Subject: Servo motor for our slicing and portioning machines

Hello,

We build slicing and portioning machines for food packers. We need a flange-mounted AC servo motor with a holding brake to drive the main shaft without a gearbox, 2,000 a year. A stronger, longer version may follow, and we don't want to pay for all the tooling twice.

It must give 25 N m lastingly at 3,000 rpm and 55 N m for starts. With the power off it must hold 25 N m. The belt pulls with up to 1,500 N across the middle of the shaft end. Bearings should run 15,000 hours without regreasing. Rooms reach 40 °C, with splashing water and fine dust that clogs fans and filters, so we ask for IP54 with our glands and plugs fitted.

The mounting has the spigot and bolt circle of IEC FF215: spigot 180 j6, four 14 mm holes on a 215 mm circle, M12 bolts put in from the motor side into our plate. The shaft end is 32 k6 x 58 with a 10 mm keyway and an M12 centre thread. The motor may reach 380 mm behind the flange face, 170 mm above the shaft and 105 mm to each side and below. It may weigh 35 kg and is hung from a hoist.

Our drive runs on 400 V mains with a 540 V bus. It can feed 9.6 kW, 52 A lasting and 115 A peak. It reads a resolver and a PTC sensor and switches a 24 V brake; the machine controller reads a 5 V incremental encoder. Power comes from the flange side through M25 and M16 glands, and signals through two M23 plugs pointing right, seen from the shaft end.

We aim at 1,100 euros a motor. We know your shop turns work up to 300 mm long, mills, grinds, welds and winds, and that you buy in forgings, castings of all kinds, extrusions, stampings, mouldings, sheet metal, heat treatment and coatings.

Regards,
Purchasing, machine division

## Design

**What the shaft asks for**

25 N m at 3,000 rpm is 25 x 314 = 7.85 kW at the shaft, within the 9.6 kW supply. The difference is no allowance for heat, because a closed motor of this size can't shed 1.7 kW. Heat is therefore the first problem, and length the second: brake, two sensors and bearings must share 380 mm.

A permanent-magnet rotor suits this. An induction rotor adds copper loss in the rotor, where heat has the worst way out. A smaller motor turning faster through a gear brings back the gearbox the customer doesn't want.

The active part is 90 mm long and 104 mm across the magnets. The shear in the air gap is T / (2πr²L) = 25 / (2π x 0.052² x 0.09) = 16 kPa lasting, and 36 kPa at 55 N m.

**Cooling without a fan**

A fan behind the feedback end would clog with the dust and take up length. So the housing cools by its surface, with 24 fins along the shaft.

The housing is extruded 6063, sawn to 180 mm and bored. A cast one would need a new die for the longer version; this one needs only another saw stop. That serves the price as well as the tooling.

The stator is shrunk in with 0.25 mm, so heat crosses metal to metal. Aluminium outgrows the stack by 0.0019 mm a kelvin, which leaves 0.08 mm at 110 °C. That is 33 MPa of hoop stress in the 6.5 mm wall, or 2.6 MPa on the stack. At a friction of 0.15 it holds over 1,000 N m. The fit lets go near 150 °C, so PTC beads in the rear winding head trip at 145 °C. Those 5 K are too few to rely on alone, because a bore 0.02 mm over size costs 10 K, and a stator that slips turns and tears its live leads. So a 6 mm steel pin reaches through the housing into a notch along the stack's back and holds the peak torque without the fit: 55 N m at a radius of 81 mm is 680 N, or 24 MPa of shear in the pin. It sits under the terminal box, whose gasket seals it and whose pad keeps it from backing out.

**A brake in the dead length behind the flange**

The body is as square as the flange, 190 mm, so the M12 bolts need pockets behind it. An M12 x 30 bolt is 37.5 mm long with its head. The tightest pocket, with a lifting lug in it, leaves 42 mm. The shaft crosses this length anyway, so the brake goes round it there. Behind the rotor, it would need length of its own.

The price is a lead that must pass the stator: it runs in a sleeve through a channel in the stack's back. Changing the brake also means taking off the front shield and the front bearing.

The shield is gravity die cast in A356, with four slides for the pockets and a sand core for the brake room, which is wider than its mouth. From solid it would start as 9 kg of aluminium. Its corner screws have 13 mm heads and go in through the 14 mm flange holes.

**Shaft and bearings**

In one piece the shaft would be 386 mm long, and our lathe takes 300. So the C45 shaft is 293 mm, and a separate stub carries the rear bearing and both sensors. The stub is shrunk 34 mm deep, with 0.035 mm on 25 mm. Motor and brake torque never pass this joint. The stub's shank and seats are ground between the same centres, so the sensors run true to the bearing.

The front bearing is a 6208. The belt acts 57 mm before its middle and the bearings stand 220 mm apart, so it bears 1,500 x 277 / 220 = 1,890 N. With a rating of about 30 kN that gives over 20,000 hours. The rear 6306 floats against a wave spring of 250 N, so the housing can grow. At the end of the keyway, taking only the 27 mm left beside it, bending is 37.5 N m and 19 MPa. The peak torque adds 14 MPa of shear, which makes 31 MPa together.

**Rotor**

Sheets for rotor and stator are 0.5 mm M400-50A, 180 of each per motor. At 360,000 of each a year, progressive dies pay.

To smooth the torque, the rotor's four packets step by 2.5°, a quarter of the 10° slot pitch. Two pairs of keyways let one sheet serve all four positions when some packets are turned over, which saves three patterns.

24 neodymium tiles are glued on and bound with 0.4 mm of glass tape. At 3,000 rpm each 31 g tile pulls with 0.031 x 0.05 x 314² = 153 N, which puts about 16 MPa in the tape. A steel sleeve would carry eddy currents. The free gap is 0.57 mm.

**Winding for the given drive**

25 N m at 52 A is 0.48 N m per ampere, and 55 N m then takes 115 A, the drive's peak. At 3,000 rpm the back voltage is then only about 7,850 / (1.73 x 52) = 87 V, low for a 540 V bus. More turns would need less current and thinner leads. I use the current the drive offers and accept 10 mm² leads.

**Covers and water**

Terminal box, feedback housing and both lids are pressure die cast in A380, thin-walled and with little machining. They stand metal on metal on small lands or a pad, which earths them and leaves each flat gasket squeezed by a fifth. The shields have O-rings on their registers. A fluororubber lip seal runs on a hardened 40 mm track at 6.3 m/s. Bonded washers seal the six screws that come through the flange recess.

**Bought parts and wiring**

Brake (32 N m, 24 V), resolver, encoder, bearings, seals, M23 connectors and terminal parts are catalogue items, again for the price.

The phase leads rise from the rear winding head to three M6 studs. Brake and sensor wires come up through a hole of their own to a strip behind an earthed partition. Resolver and encoder each have a connector. The resolver's stands on a block, so that its barrel stays above the frame's top.

**Assembly and service**

1. The pin is pressed into the housing. The stator drops in at 170 °C with its notch over the pin, and the rear shield follows.
2. The rotor is built up and balanced. Brake, retainer and bearings go on, and the brake's 0.3 mm gap is set with a feeler gauge in the open.
3. The rotor enters on a guide against the magnets' pull, and the brake is plugged in.
4. The front shield goes over the bearing, then the terminal box is fitted and wired.
5. Resolver, encoder and covers close the rear end.

The encoder can be changed with the motor on the machine. Two dowels carry the feedback housing while its lid is off.

**Check against the brief**

- 25 N m lasting at 3,000 rpm in 40 °C: to be tested. Temperature rise is the main risk and must be worked out first.
- 55 N m peak: to be tested, at 115 A. That leaves nothing for saturation, so the winding needs more turns.
- 9.6 kW and 52 A: to be tested with the above.
- Holding 25 N m: met by the brake's rating, 32 N m; to be tested with the motor hot.
- 1,500 N on the shaft: met, 31 MPa with the peak torque. Tripled for notches it is 93 MPa, against about 200 MPa of fatigue strength in C45.
- 15,000 hours: met by bearing load; grease life in the warm motor is to be worked out from the bearing temperature and tested.
- Flange, shaft end, glands and plugs: met, with spigot 180 j6, four 14 mm holes on 215 mm, shaft 32 k6 x 58, 10 mm keyway, M12 thread, M25 and M16 facing the flange and both M23 facing right.
- Length 380 mm: met, 345. Height 170 mm: met, 154. Sides and below 105 mm: met, 95.
- 35 kg: estimated at 31 kg, to be weighed. Two lugs take the hoist: with slings at 45°, 152 N at 21 mm bends each to 35 MPa, against a yield of 235.
- IP54: to be tested with glands and plugs in.
- Drive and controller: resolver, PTC, 24 V brake and 5 V encoder are as asked. Insulation for the 540 V bus is to be tested.
- Longer version: met for the tooling, as profile, castings and sheet dies serve again. The shaft has only 7 mm left on our lathe, so a longer one needs a longer stub or an outside turner.
- 1,100 euros: not costed, which must be done before release. The sawn housing, cast shields, single rotor sheet and catalogue parts serve it.

Known trade-offs are the two-piece shaft and the hand-set brake gap. Still open are the low-voltage winding, which needs more turns, and a shrink fit that lets go near 150 °C and then leaves the stator to its pin: the fit needs more interference or beads that trip sooner.

design.py (build123d, millimetres) builds the pieces and their assembly, and ends with product, the parts list, where each made piece names the folder of its shop programs. Its other words: bodies: what moves as one, the first standing still; joins: how the copies of a body hold; joints: a tree, each at 0 in the pose drawn; cables: drawn only; order: each copy with the way it comes from, and how far; show: about six seconds of the product at work; in_place: wound, tied or threaded where it sits; yearly: how many are made in a year; spec: the ratings, loads, sizes and flows of such a product; drives: what moves each axis; tolerances: datums, sizes and fits that matter, by piece. Part 1 of 3:

FILE: design.py
"""DS 100 K AC servo motor: six poles, 25 N m at 3000 rpm, with holding brake, resolver and encoder.

The shaft lies along y and the flange face at y = 0. Pieces that stand round the shaft are built
along their own z, which points rearward, with their y up.
"""
import math

from build123d import *


# ---------------------------------------------------------------- frame
HALF = 95  # half the square frame, and the height of the shaft
FRAME_CUT = 14
CORNER = 215 / 2 / math.sqrt(2)  # flange holes and shield screws, in line
BORE, FRONT_BORE = 165, 163  # the step in the housing's bore stops the stator
STOCK, SEAT_STOCK = 1.5, 1.1  # left on gravity castings for turning, and on the seats that are milled
DIE_STOCK = 0.5  # left on pressure die castings
LEAD_IN = 0.8
PITCH = {3: 0.5, 4: 0.7, 5: 0.8, 6: 1.0, 8: 1.25, 12: 1.75, 16: 1.5, 17: 1.0, 25: 1.5}
TAP_DRILL = {3: 2.5, 4: 3.3, 5: 4.2, 6: 5.0, 8: 6.8, 12: 10.2, 16: 14.5, 25: 23.5}
CLEARANCE = {3: 3.4, 4: 4.5, 5: 5.5, 6: 6.6, 8: 9}
WASHER = (6.4, 12, 1.6)  # ISO 7089 M6: bore, outside, thickness
SPRING_WASHER = {5: (5.3, 10, 0.5), 6: (6.4, 12, 0.5)}  # DIN 137, pressed flat

# Covers seat metal on metal, which earths them and leaves each gasket squeezed by a fifth
GASKET, GAP = 1.5, 1.2  # under and on the terminal box, 50 Shore A
THIN_GASKET, THIN_GAP, THIN_GASKET_W = 1, 0.8, 3.2  # at both ends of the feedback housing, 40 Shore A
LAND_D = 8.5  # the seat round a cover's screw; the gasket passes inside it

# Registers of both shields
REGISTER_PLAY, REGISTER_BORE, REGISTER_L = 0.06, 152, 8
GROOVE_DEPTH, GROOVE_AT, GROOVE_W = 1.55, 2.5, 2.5  # the depth counts from the housing's bore
O_RING_CORD, O_RING_UNDER = 2, 5  # the free ring's bore is so much under the housing's, so that it is stretched by 1 percent

# ---------------------------------------------------------------- front shield
FLANGE_T, FLANGE_CUT, FLANGE_HOLE = 12, 12, 14
SPIGOT_D, SPIGOT_H, RECESS_D, RECESS_DEPTH = 180, 4, 170, 13  # IEC 60072 spigot, j6
NECK_FLAT, NECK_END, FRONT_L = 35.5, 67, 83
NOTCH_AT, NOTCH_W, NOTCH_DEPTH = 32.5, 14, 4
HUB_D, HUB_STEP_D, HUB_STEP_AT, HUB_BORE = 63, 78, 9, 41
HUB_AT = 1.5  # the hub's face lies behind the shaft's shoulder, so that a coupling runs clear of it
RIB_TOP, RIB_TIP, RIB_ROOT, RIB_SPREAD = 3, 3.2, 5.4, 10
BRAKE_CIRCLE, BRAKE_SEAT_D, BRAKE_SEAT_AT = 122, 13, 13.8
BONDED_SEAL = (6.7, 11, 2.5)  # under each screw in the recess, whose hole goes through
WEB_BACK, NECK_BORE, FRONT_BOSS_D, BRAKE_BOSS_D = 20, 172, 94, 15
SEAL_D, SEAL_AT, SEAL_W = 55, HUB_AT + 3, 7  # DIN 3760 lip seal 40 x 55 x 7, lip outward, on a hardened track
FRONT_BEARING, FRONT_BEARING_AT = (40, 80, 18), 19  # 6208
FRONT_RELIEF_D, FRONT_RELIEF_AT = 70, 16

# ---------------------------------------------------------------- housing
HOUSING_L, TUBE_R = 180, 89
FIN_AT, FIN_TIP, FIN_ROOT = (36, 48.5, 61), 2.4, 3
TOP_BAND, SIDE_BAND, SIDE_BAND_ARC = 31, 25, 14  # half widths, and half the crowned angle
UNDERCUT = (0.4, 2.5)  # before the stator's stop: depth and length
SHIELD_THREAD, SHIELD_DRILL = 22, 27
REAR_AT = FRONT_L + HOUSING_L

# ---------------------------------------------------------------- rear shield, from its joint face
PLATE_T, PLATE_EDGE, POCKET_R = 10, 6, 12.5
BOSS_HALF, BOSS_CUT, BOSS_L, BOSS_DRAFT, BOSS_WALL, BOSS_BLEND = 58.5, 9.5, 40, 1.5, 5.5, 2
COVER_SCREW_AT, COVER_THREAD, COVER_DRILL = 49.5, 15, 18
SCOOP_HALF, SCOOP_FLAT, SCOOP_DEPTH = 37, 16, 5.5
PAD_TOP, ADAPTER_AT = 62, 23.5
ADAPTER_THREAD, ADAPTER_DRILL, PAD_RIB_D, PAD_RIB_AT = 8.6, 9.8, 9, 52.5  # the adapter's screws end blind in two ribs
REAR_BEARING, REAR_BEARING_AT = (30, 72, 19), -24  # 6306
REAR_SEAT_D, REAR_HUB_D, REAR_CORE_D, BOSS_FLOOR = REAR_BEARING[1] + 0.01, 85, 48, 7  # the seat is H6
CREEP_GROOVE_AT, CREEP_GROOVE_DEPTH = REAR_BEARING_AT + 8, 1.7  # an O-ring keeps the floating ring from creeping in the warm seat
WAVE_SPRING, WAVES, SPRING_FREE, SPRING_ROOM = (62, 71.4, 0.7), 4, 4.8, 3  # 137 N/mm, so 250 N at 1050 MPa
SPRING_SEAT = REAR_BEARING_AT + REAR_BEARING[2] + SPRING_ROOM
RESOLVER_D, RESOLVER_AT, RESOLVER_L, RESOLVER_SEAT, RESOLVER_FLANGE = 52, 12, 22, 22, (57, 2)  # size 21
RESOLVER_RING_D, CLEAT_CIRCLE, CLEAT_ANGLES = 64, 67, (30, 150, 270)
POST_AT, POST_D = 40, 9  # the encoder's torque arm stands on two posts
SMALL_THREAD, SMALL_DRILL = 9, 11  # blind M3 holes
DOWELS, DOWEL_D, DOWEL_L, DOWEL_RIB_D = [(51.5, 20), (-51.5, 20)], 4, 16, 9  # they carry the feedback housing while its lid is off
DOWEL_DRILL, DOWEL_HOLE = 9.5, 4.2  # depth in both pieces, and size in the feedback housing

# ---------------------------------------------------------------- stator
SHEET, SHEETS, STACK_AT = 0.5, 180, 125
STACK_L = SHEET * SHEETS
STACK_END = STACK_AT + STACK_L
# The housing outgrows the stack by 0.0019 a kelvin: it takes the stack at 170 C, and the shrink fit lasts to 150 C
SHRINK_FIT = 0.25
STATOR_D, STATOR_BORE, SLOTS = BORE + SHRINK_FIT, 106, 36
SLOT_MOUTH, SLOT_LIP, SLOT_NECK, SLOT_FLOOR, SLOT_CORNER = 2.6, 54, (55.2, 4.8), (70.5, 7.5), 2.5  # (radius, width)
WELD_NOTCH_D, WELD_NOTCHES, WELD_NOTCH_TURN = 5, 6, 15
CHANNEL_TURN, CHANNEL_W, CHANNEL_FLOOR = 105, 5, 78.5  # for the brake's lead, behind a tooth
# A pin under the terminal box holds the stator if the shrink fit lets go; its hole is reamed P7, so that it stays tight at 170 C
STATOR_PIN, STATOR_PIN_AT, STATOR_PIN_SUNK = (6, 14), -20, 1.5  # size, place from the middle of the box, and depth below its pad
PIN_NOTCH = (6.4, 3.6)  # width and depth, along the top of the stack
SLEEVE, SLEEVE_REACH = (4.6, 2.7), 22  # it carries that lead on over the front head
LINER_T, LINER_CUFF, RESIN = 0.25, 3, 0.06
WEDGE_T, WEDGE_LEG = 0.3, 3.3  # the wedge's legs lap inside the liner
HEAD_GAP, HEAD_L, HEAD_BORE, HEAD_D, HEAD_ROUND, LACINGS = 6, 26, 118, 148, 4, 18
TIER = (HEAD_D - HEAD_BORE) / 2 / 3  # each phase lies in a tier of its own in both heads, with paper between the tiers
SEPARATOR_DS = [HEAD_BORE + 2 * TIER * k for k in (1, 2)]
SENSOR_D, SENSOR_L, SENSOR_DEPTH, SENSOR_XS = 3, 10, 15, (7, -4, 11)  # one bead is buried in each tier of the rear head

# ---------------------------------------------------------------- rotor
POLES, TILES, SKEW = 6, 4, 2.5  # four bonded packets, each turned by a quarter of a slot pitch
ROTOR_D, ROTOR_BORE, LIGHTENING_D, LIGHTENING_CIRCLE = 96, 50, 14, 72
ROTOR_FIT = 0.06  # the ground seat over the bores of sheets and end plates
ROTOR_KEY, ROTOR_KEY_DEPTH = (8, 7, 80), 4  # DIN 6885, two opposite each other for balance
SHEET_KEYWAYS = (90 + SKEW / 2, 150 + 3 * SKEW / 2)  # two pairs, off the gaps between the poles: a packet takes either, either way up
PACKETS = [(SHEET_KEYWAYS[1], False), (SHEET_KEYWAYS[0], False), (SHEET_KEYWAYS[0], True), (SHEET_KEYWAYS[1], True)]  # keyway, and whether it is turned over
PACKET_SHEETS = SHEETS // TILES
NIB_W, NIB_H = 6, 1
MAGNET_T, MAGNET_ARC, GLUE = 4, 52, 0.03
MAGNET_D = ROTOR_D + 2 * (GLUE + MAGNET_T)
BANDAGE_T, END_PLATE_T, END_PLATE_D = 0.4, 6.35, MAGNET_D - 0.4
BALANCE_HOLES, BALANCE_CIRCLE = 12, 88
TILE_PITCH, TILE_PLAY = STACK_L / TILES, 0.3

# ---------------------------------------------------------------- brake and retainer
RETAINER_D, RETAINER_T, RETAINER_BORE = 138, 7, 68
RETAINER_SPIGOT, NIP = 1.7, 0.2  # the spigot clamps the bearing's outer ring, and the plate stands so far off its bosses
RETAINER_AT = FRONT_BEARING_AT + FRONT_BEARING[2] + RETAINER_SPIGOT
BOSS_END, BRAKE_AT = RETAINER_AT - NIP, RETAINER_AT + RETAINER_T
BRAKE_D, BRAKE_L, BRAKE_BODY_L, BRAKE_BORE, BRAKE_GAP, BRAKE_SCREW_CIRCLE = 102, 52, 38, 62, 0.3, 94
BRAKE_HUB_D, BRAKE_HUB_L, BRAKE_SHAFT_D = 58, 28, 45
BRAKE_END = BRAKE_AT + BRAKE_L
HUB_COLLAR_D, HUB_COLLAR_L, HUB_SCREW_TURNS, HUB_TRAVEL = 61, 10, (-30, 210), 3  # the hub slides on its key to set the gap, and two set screws fix it
PLUG, PLUG_R, PLUG_AT, PLUG_DEPTH = (5, 7, 14), 58, 12, 8  # the brake's plug: its size, radius, place on the body, and depth in the socket
HUB_KEY, HUB_KEY_DEPTH = (14, 6, 22), 4  # DIN 6885-3
HUB_KEYWAY = (HUB_KEY[0] - 0.03, HUB_KEY[2])  # P9
HUB_KEY_AT = BRAKE_END - BRAKE_HUB_L / 2
SUPPORT_RING = (40, 50, 2.5)  # DIN 988

# ---------------------------------------------------------------- shaft
SHAFT_D, SHAFT_L = 32, 58  # IEC 60072 shaft end, k6
KEYWAY, KEYWAY_DEPTH, KEYWAY_TURN = (10, 50), 5, 45  # DIN 6885 A
CENTRE_THREAD, CENTRE_DRILL, CENTRE_BORE, CENTRE_BORE_L, CENTRE_MOUTH = 28, 37, 13, 9.5, 18  # DIN 332 D M12
K5 = 0.01  # seats stand this much over size
COLLAR_D, REAR_NECK_D, STUB_COLLAR = 56, 46, (37, 4)
# The lathe takes 300, so the rear journal is a stub that is shrunk into the shaft
SHAFT_END = REAR_AT + REAR_BEARING_AT - STUB_COLLAR[1]
SHANK_D, SHANK_L, SHANK_FIT, SHANK_DEPTH, SHANK_MOUTH = 25, 34, 0.035, 36, 27
CIRCLIPS = {40: (37.5, 1.75, 1.85, 4.4), 30: (28.6, 1.5, 1.6, 3.5)}  # DIN 471: groove, thickness, groove width, rim
REAR_BEARING_END = REAR_AT + REAR_BEARING_AT + REAR_BEARING[2]
FRONT_GROOVE = (CIRCLIPS[40][0], FRONT_BEARING_AT - CIRCLIPS[40][2], CIRCLIPS[40][2])  # floor, from where, width
REAR_GROOVE = (CIRCLIPS[30][0], REAR_BEARING_END, CIRCLIPS[30][2])
SHAFT_STEPS = [  # diameter, from where, lead-in
    (SHAFT_D + K5, -SHAFT_L, 1),
    (FRONT_BEARING[0] + K5, 0, 1),
    (BRAKE_SHAFT_D, FRONT_BEARING_AT + FRONT_BEARING[2] + SUPPORT_RING[2], 0.4),
    (COLLAR_D, BRAKE_END + HUB_COLLAR_L + HUB_TRAVEL, 0.5),
    (ROTOR_BORE + ROTOR_FIT, STACK_AT - END_PLATE_T, 1),
    (REAR_NECK_D, STACK_END + END_PLATE_T + 1.5, 0.5),
]
ROTOR_KEY_AT, ROTOR_KEYWAY = STACK_AT + STACK_L / 2, (ROTOR_KEY[0] - 0.03, ROTOR_KEY[2])  # P9

# ---------------------------------------------------------------- feedback stub
# Its shank and the seats of rear bearing, resolver and encoder are ground between the same centres
STUB_D, STUB_END, STUB_CENTRE = 24, 328, 5.5
RESOLVER_SHAFT_D, ENCODER_SHAFT_D = 17, 12
NUT_D, NUT_L, NUT_RELIEF = 28, 5, (15.4, 2)  # shaft nut KM3
RESOLVER_ROTOR_AT = REAR_AT + RESOLVER_AT + 0.2  # the warm frame and the bearing's end play bring it level with its stator
NUT_AT = RESOLVER_ROTOR_AT + RESOLVER_L
NUT_THREAD_END = NUT_AT + NUT_L + 1.5
STUB_STEPS = [
    (SHANK_D + SHANK_FIT, SHAFT_END - SHANK_L, 1),
    (STUB_COLLAR[0], SHAFT_END, 0.4),
    (REAR_BEARING[0] + K5, REAR_AT + REAR_BEARING_AT, 0.8),
    (STUB_D, REAR_BEARING_END + 6, 0.5),
    (RESOLVER_SHAFT_D, RESOLVER_ROTOR_AT, 0.8),
    (ENCODER_SHAFT_D - 0.01, NUT_THREAD_END, 0.5),
]

# ---------------------------------------------------------------- feedback
COVER_AT = REAR_AT + BOSS_L + THIN_GAP
COVER_L, COVER_WALL, COVER_DRAFT = 33, 3.5, 0.7
COVER_POST = 6.5  # how far a corner post reaches past its screw
COVER_LID_AT, COVER_LID_HALF = COVER_AT + COVER_L + THIN_GAP, BOSS_HALF - 0.4
COVER_LID_H, COVER_LID_RIM, COVER_LID_SLOPE, COVER_LID_POCKET, LID_WALL = 7.5, 2.5, 5, (6, 10), 2.5
SOCKET_X, SOCKET_SEAT_D, SOCKET_SEAT = 28, 38, 57.6  # the encoder's connector, toward -x
SOCKET_PAD_T, SOCKET_THREAD, SOCKET_DRILL = 7.6, 5.8, 6.6  # the connector's screws end blind
ADAPTER_TIP, ADAPTER_TIP_R, ADAPTER_FLAT, ADAPTER_HALF, ADAPTER_H = 21.5, 5, 13, 14.5, 27.5
ADAPTER_RING, ADAPTER_GROOVE_W = 18, 2.6  # the O-ring under the adapter
WIRE_HOLE_D, BUSH_BORE, BUSH_L = 14, 6, 8
SOCKET_FLANGE, SOCKET_FLANGE_T, SOCKET_HOLES, SOCKET_D, SOCKET_AXIS, SOCKET_REACH = 25.4, 3, 19.8, 25.4, 19.5, 39  # M23 angled receptacle
ENCODER_D, ENCODER_AT, ENCODER_L, ENCODER_HUB_D, ENCODER_OUTLET = 58, 311, 28, 18, (26, 24)
ENCODER_COLLAR, ENCODER_BORE_L, ENCODER_SCREW_TURNS = (20, 6), 20, (45, 135)  # the hub finds its own place on the stub before its set screws are tightened

# ---------------------------------------------------------------- terminal box, from the middle of its base
BOX_Y, BOX_Z = 210, 2 * HALF + GAP
BOX_W, BOX_L, BOX_H, BOX_R, BOX_DRAFT, BOX_BAND = 64.5, 108.5, 46, 2.5, 1.5, 5
BOX_TOP_W, BOX_TOP_L = 68, 111
BOX_WALL, BOX_FRONT_WALL, BOX_FLOOR, BOX_POST, ENTRY_L = 3, 6, 3, 7.5, 14
BOX_PAD, BOX_PAD_CUT = (50, 95), 9  # the box stands on this pad, inside its gasket
BOX_BASE = -GAP - DIE_STOCK  # as cast
LID_SCREWS, LID_THREAD, LID_DRILL = (27.5, 48.5), 11, 13.5
ENTRIES = [(25, -12, 27), (16, 16, 18.5)]  # M25 x 1.5 and M16 x 1.5 for cable glands: size, x, height
BOX_LID_H, BOX_LID_RIM, BOX_LID_SLOPE, BOX_LID_POCKET = 10, 3.5, 4.5, (8, 11)
BOX_LID_Z = BOX_Z + BOX_H + GAP
BASE_SCREWS, BASE_THREAD, BASE_DRILL = (15, 42.5), 9.2, 10.5
OPENING_Y, OPENING = 29, (47, 13)  # for the phase leads
SIGNAL_HOLE, SIGNAL_HOLE_D = (18, 13), 12  # the wires of brake and sensors come up apart from the phases, under the board
# The studs stand at the back, so that the supply's cores have 47 to fan out before their lugs
BOARD_Y, BOARD_W, BOARD_T, BOARD_FRONT, BOARD_BACK = 16, 56, 10, 19, 8
BARRIER_T, BARRIER_H, BARRIER_BACK = 2, 23, 18  # ribs on both sides of each stud part the lugs and keep them from turning
WELL_D, WELL_AT, SCREW_SEAT = 9, 11, 2.5  # the board's screws lie deep in two of the ribs
STUD_PITCH, STUD_COLLAR, STUD_L = 18, 1, 13
LUG_T, LUG_REACH, LUG_BARREL, LUG_DROP = 1.1, OPENING_Y - BOARD_Y, 6.7, 11  # angled ring terminal
BOARD_FOOT_H, STRIP_FOOT_H = 16, 7
EARTH_AT, EARTH_H = (-17, -13), 14  # in line with the large entry, below the phases' cores
# The strip faces the small entry across 21 of free room, behind an earthed partition
STRIP_AT, STRIP, STRIP_WAYS, STRIP_EARS, STRIP_ENTRY = (17.5, -22.5), (21, 9, 13), (-7.5, -2.5, 2.5, 7.5), 9, 7
PARTITION_X, PARTITION_ENDS, PARTITION_T, PARTITION_H = 4, (-51, -5), 3.4, 21
BOARD_Z, STRIP_Z = BOX_Z + BOX_FLOOR + BOARD_FOOT_H, BOX_Z + BOX_FLOOR + STRIP_FOOT_H
LEAD_D, WIRE_D, SENSOR_WIRE_D = 6, 1.8, 1

# ---------------------------------------------------------------- lugs and plates
LUG_W, LUG_CENTRES, LUG_EYE, LUG_PLATE = 24, 40, 16, 4.76
RATING_PLATE, RATING_PLATE_AT, RATING_PLATE_TURN = (74, 33, 0.3), 84.5, 3
LID_LABEL, COVER_LABEL, COVER_LABEL_AT, FOIL = (22, 41), (48, 8), (-5.5, -45), 0.2

QUARTERS = [(1, 1), (-1, 1), (-1, -1), (1, -1)]
LOW = (Align.CENTER, Align.CENTER, Align.MIN)
HIGH = (Align.CENTER, Align.CENTER, Align.MAX)


# ================================================================ sketches and tools
def tan(degrees):
    return math.tan(math.radians(degrees))


def polar(radius, degrees):
    return radius * math.cos(math.radians(degrees)), radius * math.sin(math.radians(degrees))


def four(x, y):
    return [(i * x, j * y) for i, j in QUARTERS]


def octagon(half, cut):
    """The corners of a square whose corners are cut off."""
    side = half - cut
    return [(half, side), (side, half), (-side, half), (-half, side), (-half, -side), (-side, -half), (side, -half), (half, -side)]


def all_round(quarter):
    """A closed line from the corners of its first quarter, mirrored about both axes."""
    half = quarter + [(-x, y, r) for x, y, r in quarter[::-1]]
    return half + [(-x, -y, r) for x, y, r in half]


def rounds(corners):
    """Each corner of a closed line, as (point,) if it is sharp, or as (start, middle, end, centre) of its arc."""
    out = []
    for before, corner, after in zip(corners[-1:] + corners, corners, corners[1:] + corners[:1]):
        point = Vector(corner[:2])
        if len(corner) == 2:
            out.append((point,))
            continue
        back, on = ((Vector(c[:2]) - point).normalized() for c in (before, after))
        half, inward = math.radians(back.get_angle(on)) / 2, (back + on).normalized()
        leg, centre = corner[2] / math.tan(half), point + inward * (corner[2] / math.sin(half))
        out.append((point + back * leg, centre - inward * corner[2], point + on * leg, centre))
    return out


def outline(corners, plane=Plane.XY):
    """A face through corners (x, y), or (x, y, radius) where one is rounded."""
    area = sum(a[0] * b[1] - b[0] * a[1] for a, b in zip(corners, corners[1:] + corners[:1]))
    turns = [turn[:3] for turn in rounds(corners if area > 0 else corners[::-1])]
    edges = []
    for turn, following in zip(turns, turns[1:] + turns[:1]):
        edges += [Edge.make_three_point_arc(*turn)] if len(turn) > 1 else []
        edges.append(Edge.make_line(turn[-1], following[0]))
    with BuildSketch(plane) as face:
        add(Face(Wire(edges)))
    return face.sketch


def section(corners):
    """Half a section through the axis, from (radius, z)."""
    return outline(corners, Plane.XZ)


def level(z):
    return Plane.XY.offset(z)


def tapped(size, thread, depth, pointed=True):
    """A blind tapped hole, from its mouth down: thread, tap drill and the drill's point."""
    core = TAP_DRILL[size] / 2
    with BuildPart() as hole:
        revolve(section([(0, 0), (size / 2, 0), (size / 2, -thread), (core, -thread), (core, -depth), (0, -depth - pointed * core / tan(59))]), Axis.Z)
    return hole.part


def drilled(d, depth):
    """A blind hole, from its mouth down, with the drill's point."""
    with BuildPart() as hole:
        revolve(section([(0, 0), (d / 2, 0), (d / 2, -depth), (0, -depth - d / 2 / tan(59))]), Axis.Z)
    return hole.part


def register_section(bore, face, way):
    """What the lathe takes off round a shield's register; way is the side of the joint face that it stands on."""
    r, root, end = (bore - REGISTER_PLAY) / 2, bore / 2 - GROOVE_DEPTH, REGISTER_L
    line = [(140, 0), (r, 0), (r, GROOVE_AT), (root, GROOVE_AT), (root, GROOVE_AT + GROOVE_W), (r, GROOVE_AT + GROOVE_W),
            (r, end - LEAD_IN), (r - LEAD_IN, end), (REGISTER_BORE / 2 - 3, end), (REGISTER_BORE / 2 - 3, end + 5), (140, end + 5)]
    return section([(x, face + way * z) for x, z in line])


def neck_pockets(draft=0.0):
    """The four corner pockets between flange and back plate; with draft, as they are cast."""
    floor, mouth = (HALF + NECK_FLAT) / math.sqrt(2), 135
    edge = SEAT_STOCK if draft else 0
    stock = edge + (mouth - floor) * tan(draft)
    with BuildPart() as pocket:
        extrude(section([(floor, FLANGE_T + stock), (mouth, FLANGE_T + edge), (mouth, NECK_END - edge), (floor, NECK_END - stock)]), 50, both=True)
    return [pocket.part.rotate(Axis.Z, 45 + 90 * k) for k in range(4)]


# ================================================================ front shield
def front_shield_outside():
    """Flange, neck and back plate as the four slides form them."""
    with BuildPart() as outside:
        extrude(outline(octagon(HALF, FLANGE_CUT), level(-STOCK)), STOCK + NECK_END / 2)
        extrude(outline(octagon(HALF, FRAME_CUT), level(NECK_END / 2)), FRONT_L + STOCK - NECK_END / 2)
        add(neck_pockets(1.5), mode=Mode.SUBTRACT)
    return outside.part


def front_shield_casting():
    rim, hub, step, lip = RECESS_D / 2, HUB_D / 2, HUB_STEP_D / 2, REGISTER_BORE / 2
    floor, front, back = RECESS_DEPTH - 0.3, -SPIGOT_H - STOCK, FRONT_L + REGISTER_L + STOCK
    seat, boss, top = FRONT_BEARING[1] / 2 - STOCK, FRONT_BOSS_D / 2, BOSS_END + STOCK
    with BuildPart() as casting:
        add(front_shield_outside())
        # Spigot and register
        revolve(section([(0, front), (SPIGOT_D / 2 + STOCK, front), (SPIGOT_D / 2 + STOCK + 0.3, -STOCK), (0, -STOCK)]), Axis.Z)
        revolve(section([(0, FRONT_L + STOCK), (FRONT_BORE / 2 + STOCK + 0.4, FRONT_L + STOCK), (FRONT_BORE / 2 + STOCK, back), (0, back)]), Axis.Z)
        # Recess round the stepped hub
        revolve(section([(0, front - 1), (rim - 0.8, front - 1), (rim - 1.2, 1), (rim - 4, floor, 3), (step + 0.5, floor, 1.5), (step, HUB_STEP_AT, 1.5),
                         (hub + 0.6, HUB_STEP_AT, 1.5), (hub - 0.1, -STOCK), (0, -STOCK)]), Axis.Z, mode=Mode.SUBTRACT)
        # Room for the brake, and the cored bearing boss
        revolve(section([(0, FRONT_BEARING_AT + STOCK), (seat - 0.6, FRONT_BEARING_AT + STOCK, 2),
                         (seat, top), (boss, top), (boss + 0.6, WEB_BACK, 3), (NECK_BORE / 2, WEB_BACK, 6), (NECK_BORE / 2, NECK_END, 8), (lip, NECK_END + 12, 8),
                         (lip, back + 1), (0, back + 1)]), Axis.Z, mode=Mode.SUBTRACT)
        # Six pairs of ribs
        rib = [(-RIB_TIP / 2, RIB_TOP, 1.3), (RIB_TIP / 2, RIB_TOP, 1.3), (RIB_ROOT / 2, floor - 0.4, 1), (RIB_ROOT / 2 + 2, floor + 0.4),
               (-RIB_ROOT / 2 - 2, floor + 0.4), (-RIB_ROOT / 2, floor - 0.4, 1)]
        with BuildPart(mode=Mode.PRIVATE) as one_rib:
            extrude(outline(rib, Plane.YZ.offset(hub - 2)), rim - hub + 3)
        add([one_rib.part.rotate(Axis.Z, 60 * k + side * RIB_SPREAD) for k in range(6) for side in (-1, 1)])
        # Bosses for the retainer, tied to the bearing boss
        with BuildSketch(level(WEB_BACK - 1)):
            with PolarLocations((BRAKE_CIRCLE / 2 + boss) / 2 + 1, 6, 30):
                SlotCenterToCenter(BRAKE_CIRCLE / 2 - boss - 2, BRAKE_BOSS_D)
        extrude(amount=top - WEB_BACK + 1)
        # Pry notches, one on each side
        for k in range(4):
            face = Plane.XY.rotated((0, 0, 90 * k))
            loft([outline([(NOTCH_AT - w, HALF - d), (NOTCH_AT + w, HALF - d), (NOTCH_AT + w, HALF + 2), (NOTCH_AT - w, HALF + 2)], face.offset(z))
                  for w, d, z in ((NOTCH_W / 2 + 0.6, NOTCH_DEPTH + 0.6, -STOCK - 0.5), (NOTCH_W / 2 - 0.6, NOTCH_DEPTH - 1, NOTCH_DEPTH))], ruled=True, mode=Mode.SUBTRACT)
    return casting.part


FRONT_SEATS = [  # the bore of the front shield, from the back: (radius, z)
    (FRONT_BEARING[1] / 2 + LEAD_IN, BOSS_END), (FRONT_BEARING[1] / 2, BOSS_END - LEAD_IN), (FRONT_BEARING[1] / 2, FRONT_BEARING_AT),
    (FRONT_RELIEF_D / 2, FRONT_BEARING_AT), (FRONT_RELIEF_D / 2, FRONT_RELIEF_AT), (SEAL_D / 2 + LEAD_IN, FRONT_RELIEF_AT), (SEAL_D / 2, FRONT_RELIEF_AT - 2),
    (SEAL_D / 2, SEAL_AT), (HUB_BORE / 2, SEAL_AT), (HUB_BORE / 2, -STOCK - 1)]
SPIGOT_LINE = [(SPIGOT_D / 2 - LEAD_IN, -SPIGOT_H), (SPIGOT_D / 2, -SPIGOT_H + LEAD_IN), (SPIGOT_D / 2, 0)]
RECESS_LINE = [(RECESS_D / 2 + 0.5, -SPIGOT_H), (RECESS_D / 2, -SPIGOT_H + 0.5), (RECESS_D / 2, 0)]


def make_front_shield():
    with BuildPart() as shield:
        add(front_shield_casting())
        # Flange face, spigot and hub face
        revolve(section([(0, -10), (0, HUB_AT), (HUB_D / 2 + 2, HUB_AT), (HUB_D / 2 + 2, 0), *RECESS_LINE[::-1], *SPIGOT_LINE, (140, 0), (140, -10)]), Axis.Z, mode=Mode.SUBTRACT)
        # Register with its O-ring groove, boss face, and the seats of bearing and seal
        revolve(register_section(FRONT_BORE, FRONT_L, 1), Axis.Z, mode=Mode.SUBTRACT)
        revolve(section([(0, BOSS_END + 3), (RETAINER_D / 2 + 2, BOSS_END + 3), (RETAINER_D / 2 + 2, BOSS_END), *FRONT_SEATS, (0, -STOCK - 1)]), Axis.Z, mode=Mode.SUBTRACT)
        # Seats for bolts and screws in the pockets
        add(neck_pockets(), mode=Mode.SUBTRACT)
        with Locations(*four(CORNER, CORNER)):
            Cylinder(FLANGE_HOLE / 2, FLANGE_T, align=LOW, mode=Mode.SUBTRACT)
            Cylinder(CLEARANCE[8] / 2, FRONT_L, align=LOW, mode=Mode.SUBTRACT)
        with PolarLocations(BRAKE_CIRCLE / 2, 6, 30):
            Cylinder(BRAKE_SEAT_D / 2, BRAKE_SEAT_AT, align=LOW, mode=Mode.SUBTRACT)
            Cylinder(CLEARANCE[6] / 2, BOSS_END, align=LOW, mode=Mode.SUBTRACT)
    return shield.part


# ================================================================ housing
def housing_corners():
    """The outside of the extruded profile: a band, three fins and half a corner rib in each eighth."""
    def tube(x):
        return math.sqrt(TUBE_R ** 2 - x ** 2)

    tip, root = FIN_TIP / 2, FIN_ROOT / 2
    first, second, third = FIN_AT
    fins = [(first - tip, HALF, 1.1), (first + tip, HALF, 1.1), (first + root, tube(first + root), 2),
            (second - root, tube(second - root), 2), (second - tip, HALF, 1.1), (second + tip, HALF, 1.1), (second + root, tube(second + root), 2),
            (third - root, tube(third - root), 2), (third - tip, HALF, 1.1), (third + tip, HALF, 1.1), (third + root, third + root + FRAME_CUT, 1.5),
            (HALF - FRAME_CUT, HALF, 0.5)]
    flat = [(TOP_BAND, HALF, 0.5), (TOP_BAND, tube(TOP_BAND) + 2, 1.5), (first - root, tube(TOP_BAND) + 2, 1.5), *fins]
    crown = HALF / math.cos(math.radians(SIDE_BAND_ARC))
    crowned = [(SIDE_BAND, crown - SIDE_BAND * tan(SIDE_BAND_ARC), 1), (SIDE_BAND + 1, tube(SIDE_BAND + 1), 2), (first - root, tube(first - root), 2), *fins]
    quarter = [(y, x, r) for x, y, r in crowned] + flat[::-1]
    half = [(crown, 0, HALF), *quarter, *[(-x, y, r) for x, y, r in quarter[::-1]]]
    return half + [(-x, -y, r) for x, y, r in half]


SHOULDER_AT = STACK_AT - FRONT_L
HOUSING_BORE_LINE = [  # from the back: (radius, z)
    (BORE / 2 + 0.7, HOUSING_L), (BORE / 2, HOUSING_L - 1.5), (BORE / 2, SHOULDER_AT + UNDERCUT[1]), (BORE / 2 + UNDERCUT[0], SHOULDER_AT + 1),
    (BORE / 2 + UNDERCUT[0], SHOULDER_AT), (FRONT_BORE / 2, SHOULDER_AT), (FRONT_BORE / 2, 1.5), (FRONT_BORE / 2 + 0.7, 0)]


def make_housing():
    top = Plane((0, HALF, BOX_Y - FRONT_L), x_dir=(-1, 0, 0), z_dir=(0, 1, 0))  # as the box lies on it
    with BuildPart() as housing:
        extrude(outline(housing_corners()), HOUSING_L)
        revolve(section([(0, HOUSING_L), *HOUSING_BORE_LINE, (0, 0)]), Axis.Z, mode=Mode.SUBTRACT)
        for end in (level(HOUSING_L), Plane.XY.reverse()):
            with Locations(end), Locations(*four(CORNER, CORNER)):
                add(tapped(8, SHIELD_THREAD, SHIELD_DRILL), mode=Mode.SUBTRACT)
        # Under the terminal box: its screws, the stator's pin, and the openings for signal wires and phase leads
        with Locations(top):
            with Locations(*four(*BASE_SCREWS)):
                add(tapped(5, BASE_THREAD, BASE_DRILL), mode=Mode.SUBTRACT)
            with Locations(SIGNAL_HOLE):
                Cylinder(SIGNAL_HOLE_D / 2, 20, align=HIGH, mode=Mode.SUBTRACT)
            with Locations((0, STATOR_PIN_AT)):
                Cylinder(STATOR_PIN[0] / 2, 20, align=HIGH, mode=Mode.SUBTRACT)
        with BuildSketch(top), Locations((0, OPENING_Y)):
            SlotOverall(*OPENING)
        extrude(amount=-20, mode=Mode.SUBTRACT)
    return housing.part


# ================================================================ rear shield
def adapter_corners(grow=0.0):
    """The lozenge of the connector adapter, with its round tips."""
    r, half = ADAPTER_TIP_R + grow, ADAPTER_HALF + grow
    flat = ADAPTER_FLAT + grow / 2
    run = math.hypot(ADAPTER_TIP - flat, half)
    slope = math.atan2(half, ADAPTER_TIP - flat) - math.asin(r / run)
    tip = ADAPTER_TIP + r / math.sin(slope)
    return [(tip, 0, r), (flat, half, 1), (-flat, half, 1), (-tip, 0, r), (-flat, -half, 1), (flat, -half, 1)]


def boss_room(half, post):
    """The inside of the rear boss and of the feedback housing: a square with a post in each corner."""
    edge = COVER_SCREW_AT - post
    return all_round([(half, edge, 2), (edge, edge, post), (edge, half, 2)])


def corner_pocket(r, plane):
    edge = CORNER - r
    return outline([(edge, edge, r), (HALF + 5, edge), (HALF + 5, HALF + 5), (edge, HALF + 5)], plane)


PAD_PLANE = Plane((0, PAD_TOP, ADAPTER_AT), x_dir=(-1, 0, 0), z_dir=(0, 1, 0))


def rear_shield_casting():
    lip, hub, seat = REGISTER_BORE / 2, REAR_HUB_D / 2, REAR_BEARING[1] / 2 - STOCK
    top, ring_top, front = BOSS_L + STOCK, RESOLVER_SEAT + STOCK, REAR_BEARING_AT - STOCK
    inner, bevel = BOSS_HALF - BOSS_WALL, PLATE_T - PLATE_EDGE
    with BuildPart() as casting:
        # Plate with its bevelled edge, and the screws' pockets
        loft([outline(octagon(HALF + grow, FRAME_CUT + grow * (2 - math.sqrt(2))), level(z)) for grow, z in ((0.15, -STOCK), (-0.1, PLATE_EDGE), (-bevel, PLATE_T))], ruled=True)
        for k in range(4):
            face = Plane.XY.rotated((0, 0, 90 * k))
            loft([corner_pocket(POCKET_R + 0.2, face.offset(PLATE_EDGE + SEAT_STOCK)), corner_pocket(POCKET_R + 2, face.offset(PLATE_T + 0.5))], ruled=True, mode=Mode.SUBTRACT)
        # Boss, blended into the plate
        extrude(outline(octagon(BOSS_HALF, BOSS_CUT), level(top)), 3 - top, taper=-BOSS_DRAFT)
        fillet([edge for edge in casting.edges(Select.NEW) if abs(edge.center().Z - PLATE_T) < 0.01], BOSS_BLEND)
        # Scoop in front of the adapter, and the adapter's pad
        loft([outline([(-flat, back), (flat, back), (half, PLATE_T + 0.3), (half, PLATE_T + 3), (-half, PLATE_T + 3), (-half, PLATE_T + 0.3)], Plane.XZ.offset(-y))
              for y, flat, half, back in ((BOSS_HALF + 1, SCOOP_FLAT - 3, SCOOP_HALF - 13, PLATE_T - SCOOP_DEPTH + 1.2), (HALF + 1, SCOOP_FLAT, SCOOP_HALF, PLATE_T - SCOOP_DEPTH))],
             ruled=True, mode=Mode.SUBTRACT)
        with BuildPart(mode=Mode.PRIVATE) as pad:
            loft([outline(adapter_corners(0.3), PAD_PLANE.offset(SEAT_STOCK)), outline(adapter_corners(3.3), PAD_PLANE.offset(-4.2))], ruled=True)
        add(pad.part)
        # Room for the resolver, with the ribs of pad and dowels, the resolver's ring and the encoder's posts
        loft([outline(boss_room(inner - 1, COVER_POST + 1), level(BOSS_FLOOR)), outline(boss_room(inner, COVER_POST), level(top))], ruled=True, mode=Mode.SUBTRACT)
        with Locations((ADAPTER_TIP, PAD_RIB_AT, 1), (-ADAPTER_TIP, PAD_RIB_AT, 1)):
            Cone(PAD_RIB_D / 2 + 0.7, PAD_RIB_D / 2 - 0.5, top - 1, align=LOW)
        with Locations(*[(*p, 1) for p in DOWELS]):
            Cone(DOWEL_RIB_D / 2 + 1.3, DOWEL_RIB_D / 2, top - 1, align=LOW)
        revolve(section([(0, 1), (RESOLVER_RING_D / 2 + 3, 1), (RESOLVER_RING_D / 2 + 3, BOSS_FLOOR - 0.2), (RESOLVER_RING_D / 2 + 0.6, BOSS_FLOOR + 1, 2), (RESOLVER_RING_D / 2, ring_top), (0, ring_top)]), Axis.Z)
        with Locations(*[(*polar(CLEAT_CIRCLE / 2, a), 1) for a in CLEAT_ANGLES]):
            Cone(5.3, 4.5, ring_top - 1, align=LOW)
        with Locations((POST_AT, 0, 1), (-POST_AT, 0, 1)):
            Cone(POST_D / 2 + 1.4, POST_D / 2, top - 1, align=LOW)
        # Register and bearing hub
        revolve(section([(0, -STOCK), (BORE / 2 + STOCK + 0.4, -STOCK), (BORE / 2 + STOCK, -REGISTER_L - STOCK), (0, -REGISTER_L - STOCK)]), Axis.Z)
        revolve(section([(0, -REGISTER_L - STOCK), (lip + 0.4, -REGISTER_L - STOCK), (lip - 0.4, 0, 2.5), (0, 0)]), Axis.Z, mode=Mode.SUBTRACT)
        revolve(section([(0, front), (hub, front), (hub + 1.5, -0.5, 2.5), (hub + 5, 0.3), (0, 0.3)]), Axis.Z)
        revolve(section([(0, front), (seat, front), (seat - 0.8, SPRING_SEAT - STOCK), (REAR_CORE_D / 2, SPRING_SEAT - STOCK),
                         (REAR_CORE_D / 2 - 0.5, BOSS_FLOOR - STOCK, 4), (0, BOSS_FLOOR - STOCK)]), Axis.Z, mode=Mode.SUBTRACT)
    return casting.part


REAR_SEATS = [  # the seats of bearing, spring and resolver, bored in one chucking from the front: (radius, z)
    (REAR_SEAT_D / 2 + LEAD_IN, REAR_BEARING_AT), (REAR_SEAT_D / 2, REAR_BEARING_AT + LEAD_IN), (REAR_SEAT_D / 2, SPRING_SEAT, 0.4), (RESOLVER_D / 2, SPRING_SEAT)]
RESOLVER_MOUTH = [(RESOLVER_D / 2 + 0.5, RESOLVER_SEAT), (RESOLVER_D / 2, RESOLVER_SEAT - 0.5)]


def make_rear_shield():
    with BuildPart() as shield:
        add(rear_shield_casting())
        # Register, bearing seat and resolver seat
        revolve(register_section(BORE, 0, -1), Axis.Z, mode=Mode.SUBTRACT)
        revolve(section([(0, REAR_BEARING_AT - 3), (REAR_HUB_D / 2 + 2, REAR_BEARING_AT - 3), (REAR_HUB_D / 2 + 2, REAR_BEARING_AT), *REAR_SEATS,
                         *RESOLVER_MOUTH[::-1], (RESOLVER_D / 2 + 0.5, RESOLVER_SEAT + 3), (0, RESOLVER_SEAT + 3)]), Axis.Z, mode=Mode.SUBTRACT)
        with Locations((0, 0, CREEP_GROOVE_AT)):
            Cylinder(REAR_BEARING[1] / 2 + CREEP_GROOVE_DEPTH, GROOVE_W, align=LOW, mode=Mode.SUBTRACT)
        with Locations((0, 0, RESOLVER_SEAT)):
            Cylinder(RESOLVER_RING_D / 2 + 0.5, 3, align=LOW, mode=Mode.SUBTRACT)
            with Locations(*[polar(CLEAT_CIRCLE / 2, a) for a in CLEAT_ANGLES]):
                Cylinder(6, 3, align=LOW, mode=Mode.SUBTRACT)
                add(tapped(3, SMALL_THREAD, SMALL_DRILL), mode=Mode.SUBTRACT)
        # Face of the boss
        with Locations((0, 0, BOSS_L)):
            Box(2 * HALF, 2 * HALF, 5, align=LOW, mode=Mode.SUBTRACT)
            with Locations(*four(COVER_SCREW_AT, COVER_SCREW_AT)):
                add(tapped(5, COVER_THREAD, COVER_DRILL), mode=Mode.SUBTRACT)
            with Locations((POST_AT, 0), (-POST_AT, 0)):
                add(tapped(3, SMALL_THREAD, SMALL_DRILL), mode=Mode.SUBTRACT)
            with Locations(*DOWELS):
                add(drilled(DOWEL_D, DOWEL_DRILL), mode=Mode.SUBTRACT)
        # Seats and holes of the shield screws
        for k in range(4):
            extrude(corner_pocket(POCKET_R, Plane.XY.rotated((0, 0, 90 * k)).offset(PLATE_EDGE)), 5, mode=Mode.SUBTRACT)
        with Locations(*four(CORNER, CORNER)):
            Cylinder(CLEARANCE[8] / 2, PLATE_T, align=LOW, mode=Mode.SUBTRACT)
        # The pad's face and holes
        extrude(outline(adapter_corners(1.5), PAD_PLANE), 2, mode=Mode.SUBTRACT)
        with Locations(PAD_PLANE):
            Cylinder(WIRE_HOLE_D / 2, 12, align=HIGH, mode=Mode.SUBTRACT)
            with Locations((ADAPTER_TIP, 0), (-ADAPTER_TIP, 0)):
                add(tapped(4, ADAPTER_THREAD, ADAPTER_DRILL), mode=Mode.SUBTRACT)
    return shield.part


# ================================================================ shaft and rotor
def stepped_line(steps, last):
    """A shaft's outline, front to back, as (radius, z); each step's lead-in faces away from the thickest step."""
    line, thickest = [], max(steps)[1]
    for (d, start, lead), end in zip(steps, [z for _, z, _ in steps[1:]] + [last]):
        r = d / 2
        line += [(r - lead, start), (r, start + lead)] if start <= thickest else [(r, start)]
        line += [(r, end - lead), (r - lead, end)] if start >= thickest else [(r, end)]
    return line


def groove(d, start, width):
    return section([(d / 2, start), (d / 2 + 3, start), (d / 2 + 3, start + width), (d / 2, start + width)])


SHAFT_LINE, STUB_LINE = stepped_line(SHAFT_STEPS, SHAFT_END), stepped_line(STUB_STEPS, STUB_END)
SHANK_LINE = [(SHANK_MOUTH / 2, SHAFT_END), (SHANK_D / 2, SHAFT_END - (SHANK_MOUTH - SHANK_D) / 2 / tan(30)), (SHANK_D / 2, SHAFT_END - SHANK_DEPTH, 0.4)]


def make_shaft():
    cone = (CENTRE_MOUTH - CENTRE_BORE) / 2 / tan(30)
    keyways = [(Plane.ZX, SHAFT_D / 2 - KEYWAY_DEPTH, -SHAFT_L / 2, *KEYWAY), (Plane.ZX, BRAKE_SHAFT_D / 2 - HUB_KEY_DEPTH, HUB_KEY_AT, *HUB_KEYWAY),
               *[(side, ROTOR_BORE / 2 - ROTOR_KEY_DEPTH, ROTOR_KEY_AT, *ROTOR_KEYWAY) for side in (Plane.ZX, Plane.ZX.reverse())]]
    with BuildPart() as shaft:
        revolve(section([(0, -SHAFT_L), *SHAFT_LINE, (0, SHAFT_END)]), Axis.Z)
        revolve(groove(*FRONT_GROOVE), Axis.Z, mode=Mode.SUBTRACT)
        # Centre hole
        with Locations(level(-SHAFT_L).reverse()):
            add(tapped(12, CENTRE_THREAD, CENTRE_DRILL), mode=Mode.SUBTRACT)
        revolve(section([(0, -SHAFT_L), (CENTRE_MOUTH / 2, -SHAFT_L), (CENTRE_BORE / 2, cone - SHAFT_L), (CENTRE_BORE / 2, CENTRE_BORE_L - SHAFT_L),
                         (0, CENTRE_BORE_L - SHAFT_L + CENTRE_BORE / 2 / tan(59))]), Axis.Z, mode=Mode.SUBTRACT)
        # Bore for the stub, whose mouth is the rear centre
        revolve(section([(0, SHAFT_END), *SHANK_LINE, (0, SHAFT_END - SHANK_DEPTH)]), Axis.Z, mode=Mode.SUBTRACT)
        # Keyways of the shaft end, the brake hub and the rotor's packets
        for side, floor, middle, width, length in keyways:
            with BuildSketch(side.offset(floor)), Locations((middle, 0)):
                SlotOverall(length, width)
            extrude(amount=8, mode=Mode.SUBTRACT)
    return shaft.part


def make_feedback_stub():
    start = STUB_LINE[0][1]
    with BuildPart() as stub:
        revolve(section([(0, start), *STUB_LINE, (0, STUB_END)]), Axis.Z)
        revolve(groove(*REAR_GROOVE), Axis.Z, mode=Mode.SUBTRACT)
        revolve(groove(NUT_RELIEF[0], NUT_AT - NUT_RELIEF[1], NUT_RELIEF[1]), Axis.Z, mode=Mode.SUBTRACT)
        with Locations(level(start).reverse(), level(STUB_END)):
            Cone(0, STUB_CENTRE / 2, STUB_CENTRE / 2 / tan(30), align=HIGH, mode=Mode.SUBTRACT)
    return stub.part


def sheet_keyway_corners():
    return mirrored([(ROTOR_BORE / 2 - 2, ROTOR_KEY[0] / 2 + 0.03), (ROTOR_BORE / 2 - ROTOR_KEY_DEPTH + ROTOR_KEY[1] + 0.4, ROTOR_KEY[0] / 2 + 0.03, 0.3)])


def make_rotor_sheet():
    with BuildPart() as sheet:
        with BuildSketch():
            Circle(ROTOR_D / 2)
            with PolarLocations(ROTOR_D / 2, POLES, 180 / POLES):  # nibs that place the magnets
                Rectangle(2 * NIB_H, NIB_W)
            Circle(ROTOR_BORE / 2, mode=Mode.SUBTRACT)
            for turn in SHEET_KEYWAYS:
                with PolarLocations(0, 2, turn):
                    add(outline(sheet_keyway_corners()), mode=Mode.SUBTRACT)
            with PolarLocations(LIGHTENING_CIRCLE / 2, POLES):
                Circle(LIGHTENING_D / 2, mode=Mode.SUBTRACT)
        extrude(amount=SHEET)
    return sheet.part


END_PLATE_LINE = [(ROTOR_BORE / 2 + 0.5, END_PLATE_T), (ROTOR_BORE / 2, END_PLATE_T - 0.5), (ROTOR_BORE / 2, 0)]


def make_rotor_end_plate():  # also the rotor's balancing ring
    with BuildPart() as plate:
        revolve(section([*END_PLATE_LINE, (END_PLATE_D / 2, 0), (END_PLATE_D / 2, END_PLATE_T)]), Axis.Z)
        with PolarLocations(BALANCE_CIRCLE / 2, BALANCE_HOLES):
            Cylinder(6 / 2, END_PLATE_T, align=LOW, mode=Mode.SUBTRACT)
    return plate.part


def make_magnet():
    with BuildPart() as magnet:
        r, length = ROTOR_D / 2 + GLUE, TILE_PITCH - TILE_PLAY
        revolve(outline([(r, 0), (r + MAGNET_T, 0), (r + MAGNET_T, length), (r, length)], Plane.XZ.rotated((0, 0, -MAGNET_ARC / 2))), Axis.Z, MAGNET_ARC)
    return magnet.part


def ring(bore, outside, length, lead_in=0.0):
    """A plain ring on z = 0."""
    with BuildPart() as plain:
        with BuildSketch():
            Circle(outside / 2)
            Circle(bore / 2, mode=Mode.SUBTRACT)
        extrude(amount=length)
        if lead_in:
            chamfer(plain.edges().filter_by(GeomType.CIRCLE).group_by(SortBy.RADIUS)[0], lead_in)
    return plain.part

def make_bandage():
    return ring(MAGNET_D + GLUE, MAGNET_D + 2 * BANDAGE_T, STACK_L + 2 * END_PLATE_T)


# ================================================================ stator
def slot_wall(r):
    """Half the slot's width at this radius."""
    return (SLOT_NECK[1] + (SLOT_FLOOR[1] - SLOT_NECK[1]) * (r - SLOT_NECK[0]) / (SLOT_FLOOR[0] - SLOT_NECK[0])) / 2


def mirrored(side):
    return [*side, *[(c[0], -c[1], *c[2:]) for c in side[::-1]]]


def slot_corners():
    return mirrored([(STATOR_BORE / 2 - 1, SLOT_MOUTH / 2), (SLOT_LIP, SLOT_MOUTH / 2), (SLOT_NECK[0], SLOT_NECK[1] / 2), (SLOT_FLOOR[0], SLOT_FLOOR[1] / 2, SLOT_CORNER)])


def slot_filling(start, inset):
    """The slot from this radius outward, less a lining."""
    floor = SLOT_FLOOR[0] - inset
    return mirrored([(start, slot_wall(start) - inset), (floor, slot_wall(floor) - inset, SLOT_CORNER - inset)])


def channel_corners():
    return mirrored([(CHANNEL_FLOOR, CHANNEL_W / 2, 1.2), (BORE / 2 + 2, CHANNEL_W / 2)])


def make_stator_sheet():
    with BuildPart() as sheet:
        with BuildSketch():
            Circle(STATOR_D / 2)
            Circle(STATOR_BORE / 2, mode=Mode.SUBTRACT)
            with PolarLocations(0, SLOTS):
                add(outline(slot_corners()), mode=Mode.SUBTRACT)
            with PolarLocations(STATOR_D / 2, WELD_NOTCHES, WELD_NOTCH_TURN):
                Circle(WELD_NOTCH_D / 2, mode=Mode.SUBTRACT)
            with PolarLocations(0, 1, CHANNEL_TURN):
                add(outline(channel_corners()), mode=Mode.SUBTRACT)
            with Locations((0, STATOR_D / 2)):  # notch for the pin
                RectangleRounded(PIN_NOTCH[0], 2 * PIN_NOTCH[1], 0.5, mode=Mode.SUBTRACT)
        extrude(amount=SHEET)
    return sheet.part


SLEEVE_AT = CHANNEL_FLOOR + RESIN + SLEEVE[1] / 2


def make_wire_sleeve():  # keeps the brake's wires off the sheets' edges and the front head; a tongue is folded over each end of the stack
    start, end = -RESIN - LINER_T, STACK_L + RESIN
    with BuildPart() as sleeve:
        with BuildSketch(level(-SLEEVE_REACH)), Locations((SLEEVE_AT, 0)):
            SlotOverall(*SLEEVE, rotation=90)
            SlotOverall(SLEEVE[0] - 2 * LINER_T, SLEEVE[1] - 2 * LINER_T, rotation=90, mode=Mode.SUBTRACT)
        extrude(amount=SLEEVE_REACH + end + LINER_T)
        with Locations(*[(CHANNEL_FLOOR + LINER_T, 0, z) for z in (start, end)]):
            Box(7, 4, LINER_T, align=(Align.MAX, Align.CENTER, Align.MIN))
    return sleeve.part


COPPER_AT, LEG_END, LINED = SLOT_NECK[0] + WEDGE_T, SLOT_NECK[0] + WEDGE_LEG, 2 * RESIN + LINER_T


def make_slot_liner():  # it lines the slot right up to the teeth's tips
    with BuildPart() as liner:
        with BuildSketch():
            add(outline(slot_filling(SLOT_NECK[0] + RESIN, RESIN)))
            add(outline(slot_filling(SLOT_NECK[0] - 1, RESIN + LINER_T)), mode=Mode.SUBTRACT)
        extrude(amount=STACK_L + 2 * LINER_CUFF)
    return liner.part


def make_slot_wedge():  # a cap over the coil
    side = [(r, slot_wall(r) - LINED - inset) for r, inset in ((SLOT_NECK[0], 0), (LEG_END, 0), (LEG_END, WEDGE_T), (COPPER_AT, WEDGE_T))]
    with BuildPart() as wedge:
        extrude(outline(mirrored([(SLOT_LIP + RESIN, SLOT_MOUTH / 2 - RESIN), *side])), STACK_L + 2 * LINER_CUFF)
    return wedge.part


def head_corners(grow=0.0):
    """The section of a winding head, about its own middle plane."""
    return [(r, z, HEAD_ROUND + grow) for r, z in ((HEAD_BORE / 2 - grow, -HEAD_L / 2 - grow), (HEAD_D / 2 + grow, -HEAD_L / 2 - grow), (HEAD_D / 2 + grow, HEAD_L / 2 + grow), (HEAD_BORE / 2 - grow, HEAD_L / 2 + grow))]


HEAD_MIDDLES = (-HEAD_GAP - HEAD_L / 2, STACK_L + HEAD_GAP + HEAD_L / 2)


SENSORS = [(x, math.sqrt((HEAD_BORE / 2 + TIER * (k + 0.5)) ** 2 - x ** 2)) for k, x in enumerate(SENSOR_XS)]  # to the side, and above the shaft
HEAD_END = STACK_L + HEAD_GAP + HEAD_L


def make_winding():  # 18 concentric coils in star
    # Drawn as the bundles in the slots and the two pressed heads, resin included
    capped = [(r + RESIN, slot_wall(r) - LINED - WEDGE_T - RESIN) for r in (COPPER_AT, LEG_END)]
    with BuildPart() as winding:
        with BuildSketch(level(HEAD_MIDDLES[0])), PolarLocations(0, SLOTS):
            add(outline(mirrored([*capped, *slot_filling(LEG_END + RESIN, LINED)[:2]])))
        extrude(amount=HEAD_MIDDLES[1] - HEAD_MIDDLES[0])
        for middle in HEAD_MIDDLES:
            revolve(section([(r, z + middle, c) for r, z, c in head_corners()]), Axis.Z)
        # Room for the paper between the tiers, and for the sensors
        with Locations(*[(0, 0, middle - HEAD_L / 2 - RESIN) for middle in HEAD_MIDDLES]):
            for d in SEPARATOR_DS:
                add(ring(d - LINER_T - 2 * RESIN, d + LINER_T + 2 * RESIN, HEAD_L + 2 * RESIN), mode=Mode.SUBTRACT)
        with Locations(*[(-x, z, HEAD_END) for x, z in SENSORS]):
            Cylinder(SENSOR_D / 2 + RESIN, SENSOR_DEPTH, align=HIGH, mode=Mode.SUBTRACT)
    return winding.part


def make_phase_separator(d):  # a strip of paper laid round a head between two phases
    return ring(d - LINER_T, d + LINER_T, HEAD_L)


def make_lacing():  # a turn of glass tape round a head, between two slots
    # One tape runs round each head; its turns are drawn as single rings
    with BuildPart() as lacing:
        extrude(section(head_corners(0.35)), 1.8, both=True)
        extrude(section(head_corners(0.03)), 1.8, both=True, mode=Mode.SUBTRACT)
    return lacing.part


def make_temperature_sensor():
    with BuildPart() as sensor:
        Cylinder(SENSOR_D / 2, SENSOR_L, align=LOW)
        fillet(sensor.edges().sort_by(Axis.Z)[0], 1)
    return sensor.part


# ================================================================ bearings, seals and brake
def race(size):
    """A bearing's pitch radius, its balls' radius, and the height of its rings' shoulders."""
    height = (size[1] - size[0]) / 2
    return (size[0] + size[1]) / 4, 0.29 * height, 0.32 * height


def make_inner_ring(size):
    r, width, (pitch, ball, land) = size[0] / 2, size[2], race(size)
    with BuildPart() as inner:
        revolve(section([(r, 0, 1), (r + land, 0), (r + land, width), (r, width, 1)]), Axis.Z)
        with Locations((0, 0, width / 2)):
            Torus(pitch, ball + 0.03, mode=Mode.SUBTRACT)
    return inner.part


def make_outer_ring(size):
    # It carries both seals, and the balls and cage as one band
    r, width, (pitch, ball, land) = size[1] / 2, size[2], race(size)
    lip = size[0] / 2 + land + 0.1
    with BuildPart() as outer:
        revolve(section([(lip, 0.6), (r - land, 0.6), (r - land, 0), (r, 0, 1), (r, width, 1), (r - land, width), (r - land, width - 0.6), (lip, width - 0.6),
                         (lip, width - 1.6), (r - land, width - 1.6), (r - land, 1.6), (lip, 1.6)]), Axis.Z)
        with Locations((0, 0, width / 2)):
            Torus(pitch, ball)
    return outer.part


def make_circlip(d):
    bore, thickness, _, rim = CIRCLIPS[d]
    with BuildPart() as clip:
        with BuildSketch():
            with Locations((0, -0.9)):
                Circle(bore / 2 + rim - 0.9)
            with Locations((0, bore / 2 + 2)):
                RectangleRounded(14, 8, 2.5)
            Circle(bore / 2, mode=Mode.SUBTRACT)
            with Locations((0, bore / 2 + 2)):
                Rectangle(3, 10, mode=Mode.SUBTRACT)
                with Locations((-4.2, 1.2), (4.2, 1.2)):
                    Circle(1.25, mode=Mode.SUBTRACT)
        extrude(amount=thickness)
    return clip.part


def make_lip_seal():  # drawn free: the lip 0.2 into the shaft, the rubber case 0.15 into the shield
    r, out = FRONT_BEARING[0] / 2, SEAL_D / 2 + 0.15
    with BuildPart() as seal:
        revolve(section([(r + 1, 0), (out, 0), (out, SEAL_W), (out - 1.6, SEAL_W), (out - 1.6, 1.6), (r + 2.4, 1.6), (r + 2.4, 6), (r + 0.8, 6), (r - 0.2, 4.8), (r + 1, 2.5)]), Axis.Z)
    return seal.part


def make_wave_spring():
    # It is drawn as fitted, 0.15 into bearing and shield
    thickness, press = WAVE_SPRING[2], 0.15
    wave = (SPRING_ROOM + 2 * press - thickness) / 2
    rims = [Edge.make_spline([Vector(*polar(d / 2, a), wave * (1 + math.cos(math.radians(WAVES * a))) - press) for a in range(0, 360, 9)], periodic=True)
            for d in WAVE_SPRING[:2]]
    with BuildPart() as spring:
        add(Solid.extrude(Face.make_surface_from_curves(*rims), (0, 0, thickness)))
    return spring.part


RETAINER_LINE = [(FRONT_BEARING[1] / 2 - 0.53, -RETAINER_SPIGOT), (FRONT_BEARING[1] / 2 - 0.03, 0.5 - RETAINER_SPIGOT), (FRONT_BEARING[1] / 2 - 0.03, 0)]
RETAINER_BORE_LINE = [(RETAINER_BORE / 2 + 0.6, RETAINER_T), (RETAINER_BORE / 2, RETAINER_T - 0.6), (RETAINER_BORE / 2, 0.5 - RETAINER_SPIGOT), (RETAINER_BORE / 2 + 0.5, -RETAINER_SPIGOT)]
COUNTERSINK_D = 11.6


def make_bearing_retainer():  # holds the front bearing and carries the brake
    with BuildPart() as retainer:
        revolve(section([*RETAINER_LINE, (RETAINER_D / 2, 0), (RETAINER_D / 2, RETAINER_T), *RETAINER_BORE_LINE]), Axis.Z)
        with PolarLocations(BRAKE_CIRCLE / 2, 6, 30):
            Cylinder(6 / 2, RETAINER_T, align=LOW, mode=Mode.SUBTRACT)
        with Locations(Plane.XY.reverse()), PolarLocations(BRAKE_SCREW_CIRCLE / 2, 6):
            CounterSinkHole(CLEARANCE[5] / 2, COUNTERSINK_D / 2, RETAINER_T, 90)
    return retainer.part


SOCKET_WALL, BARB, LATCH_W = 1.5, 0.6, 4  # of the brake's socket
LATCH_SEAT = PLUG[0] / 2 + SOCKET_WALL
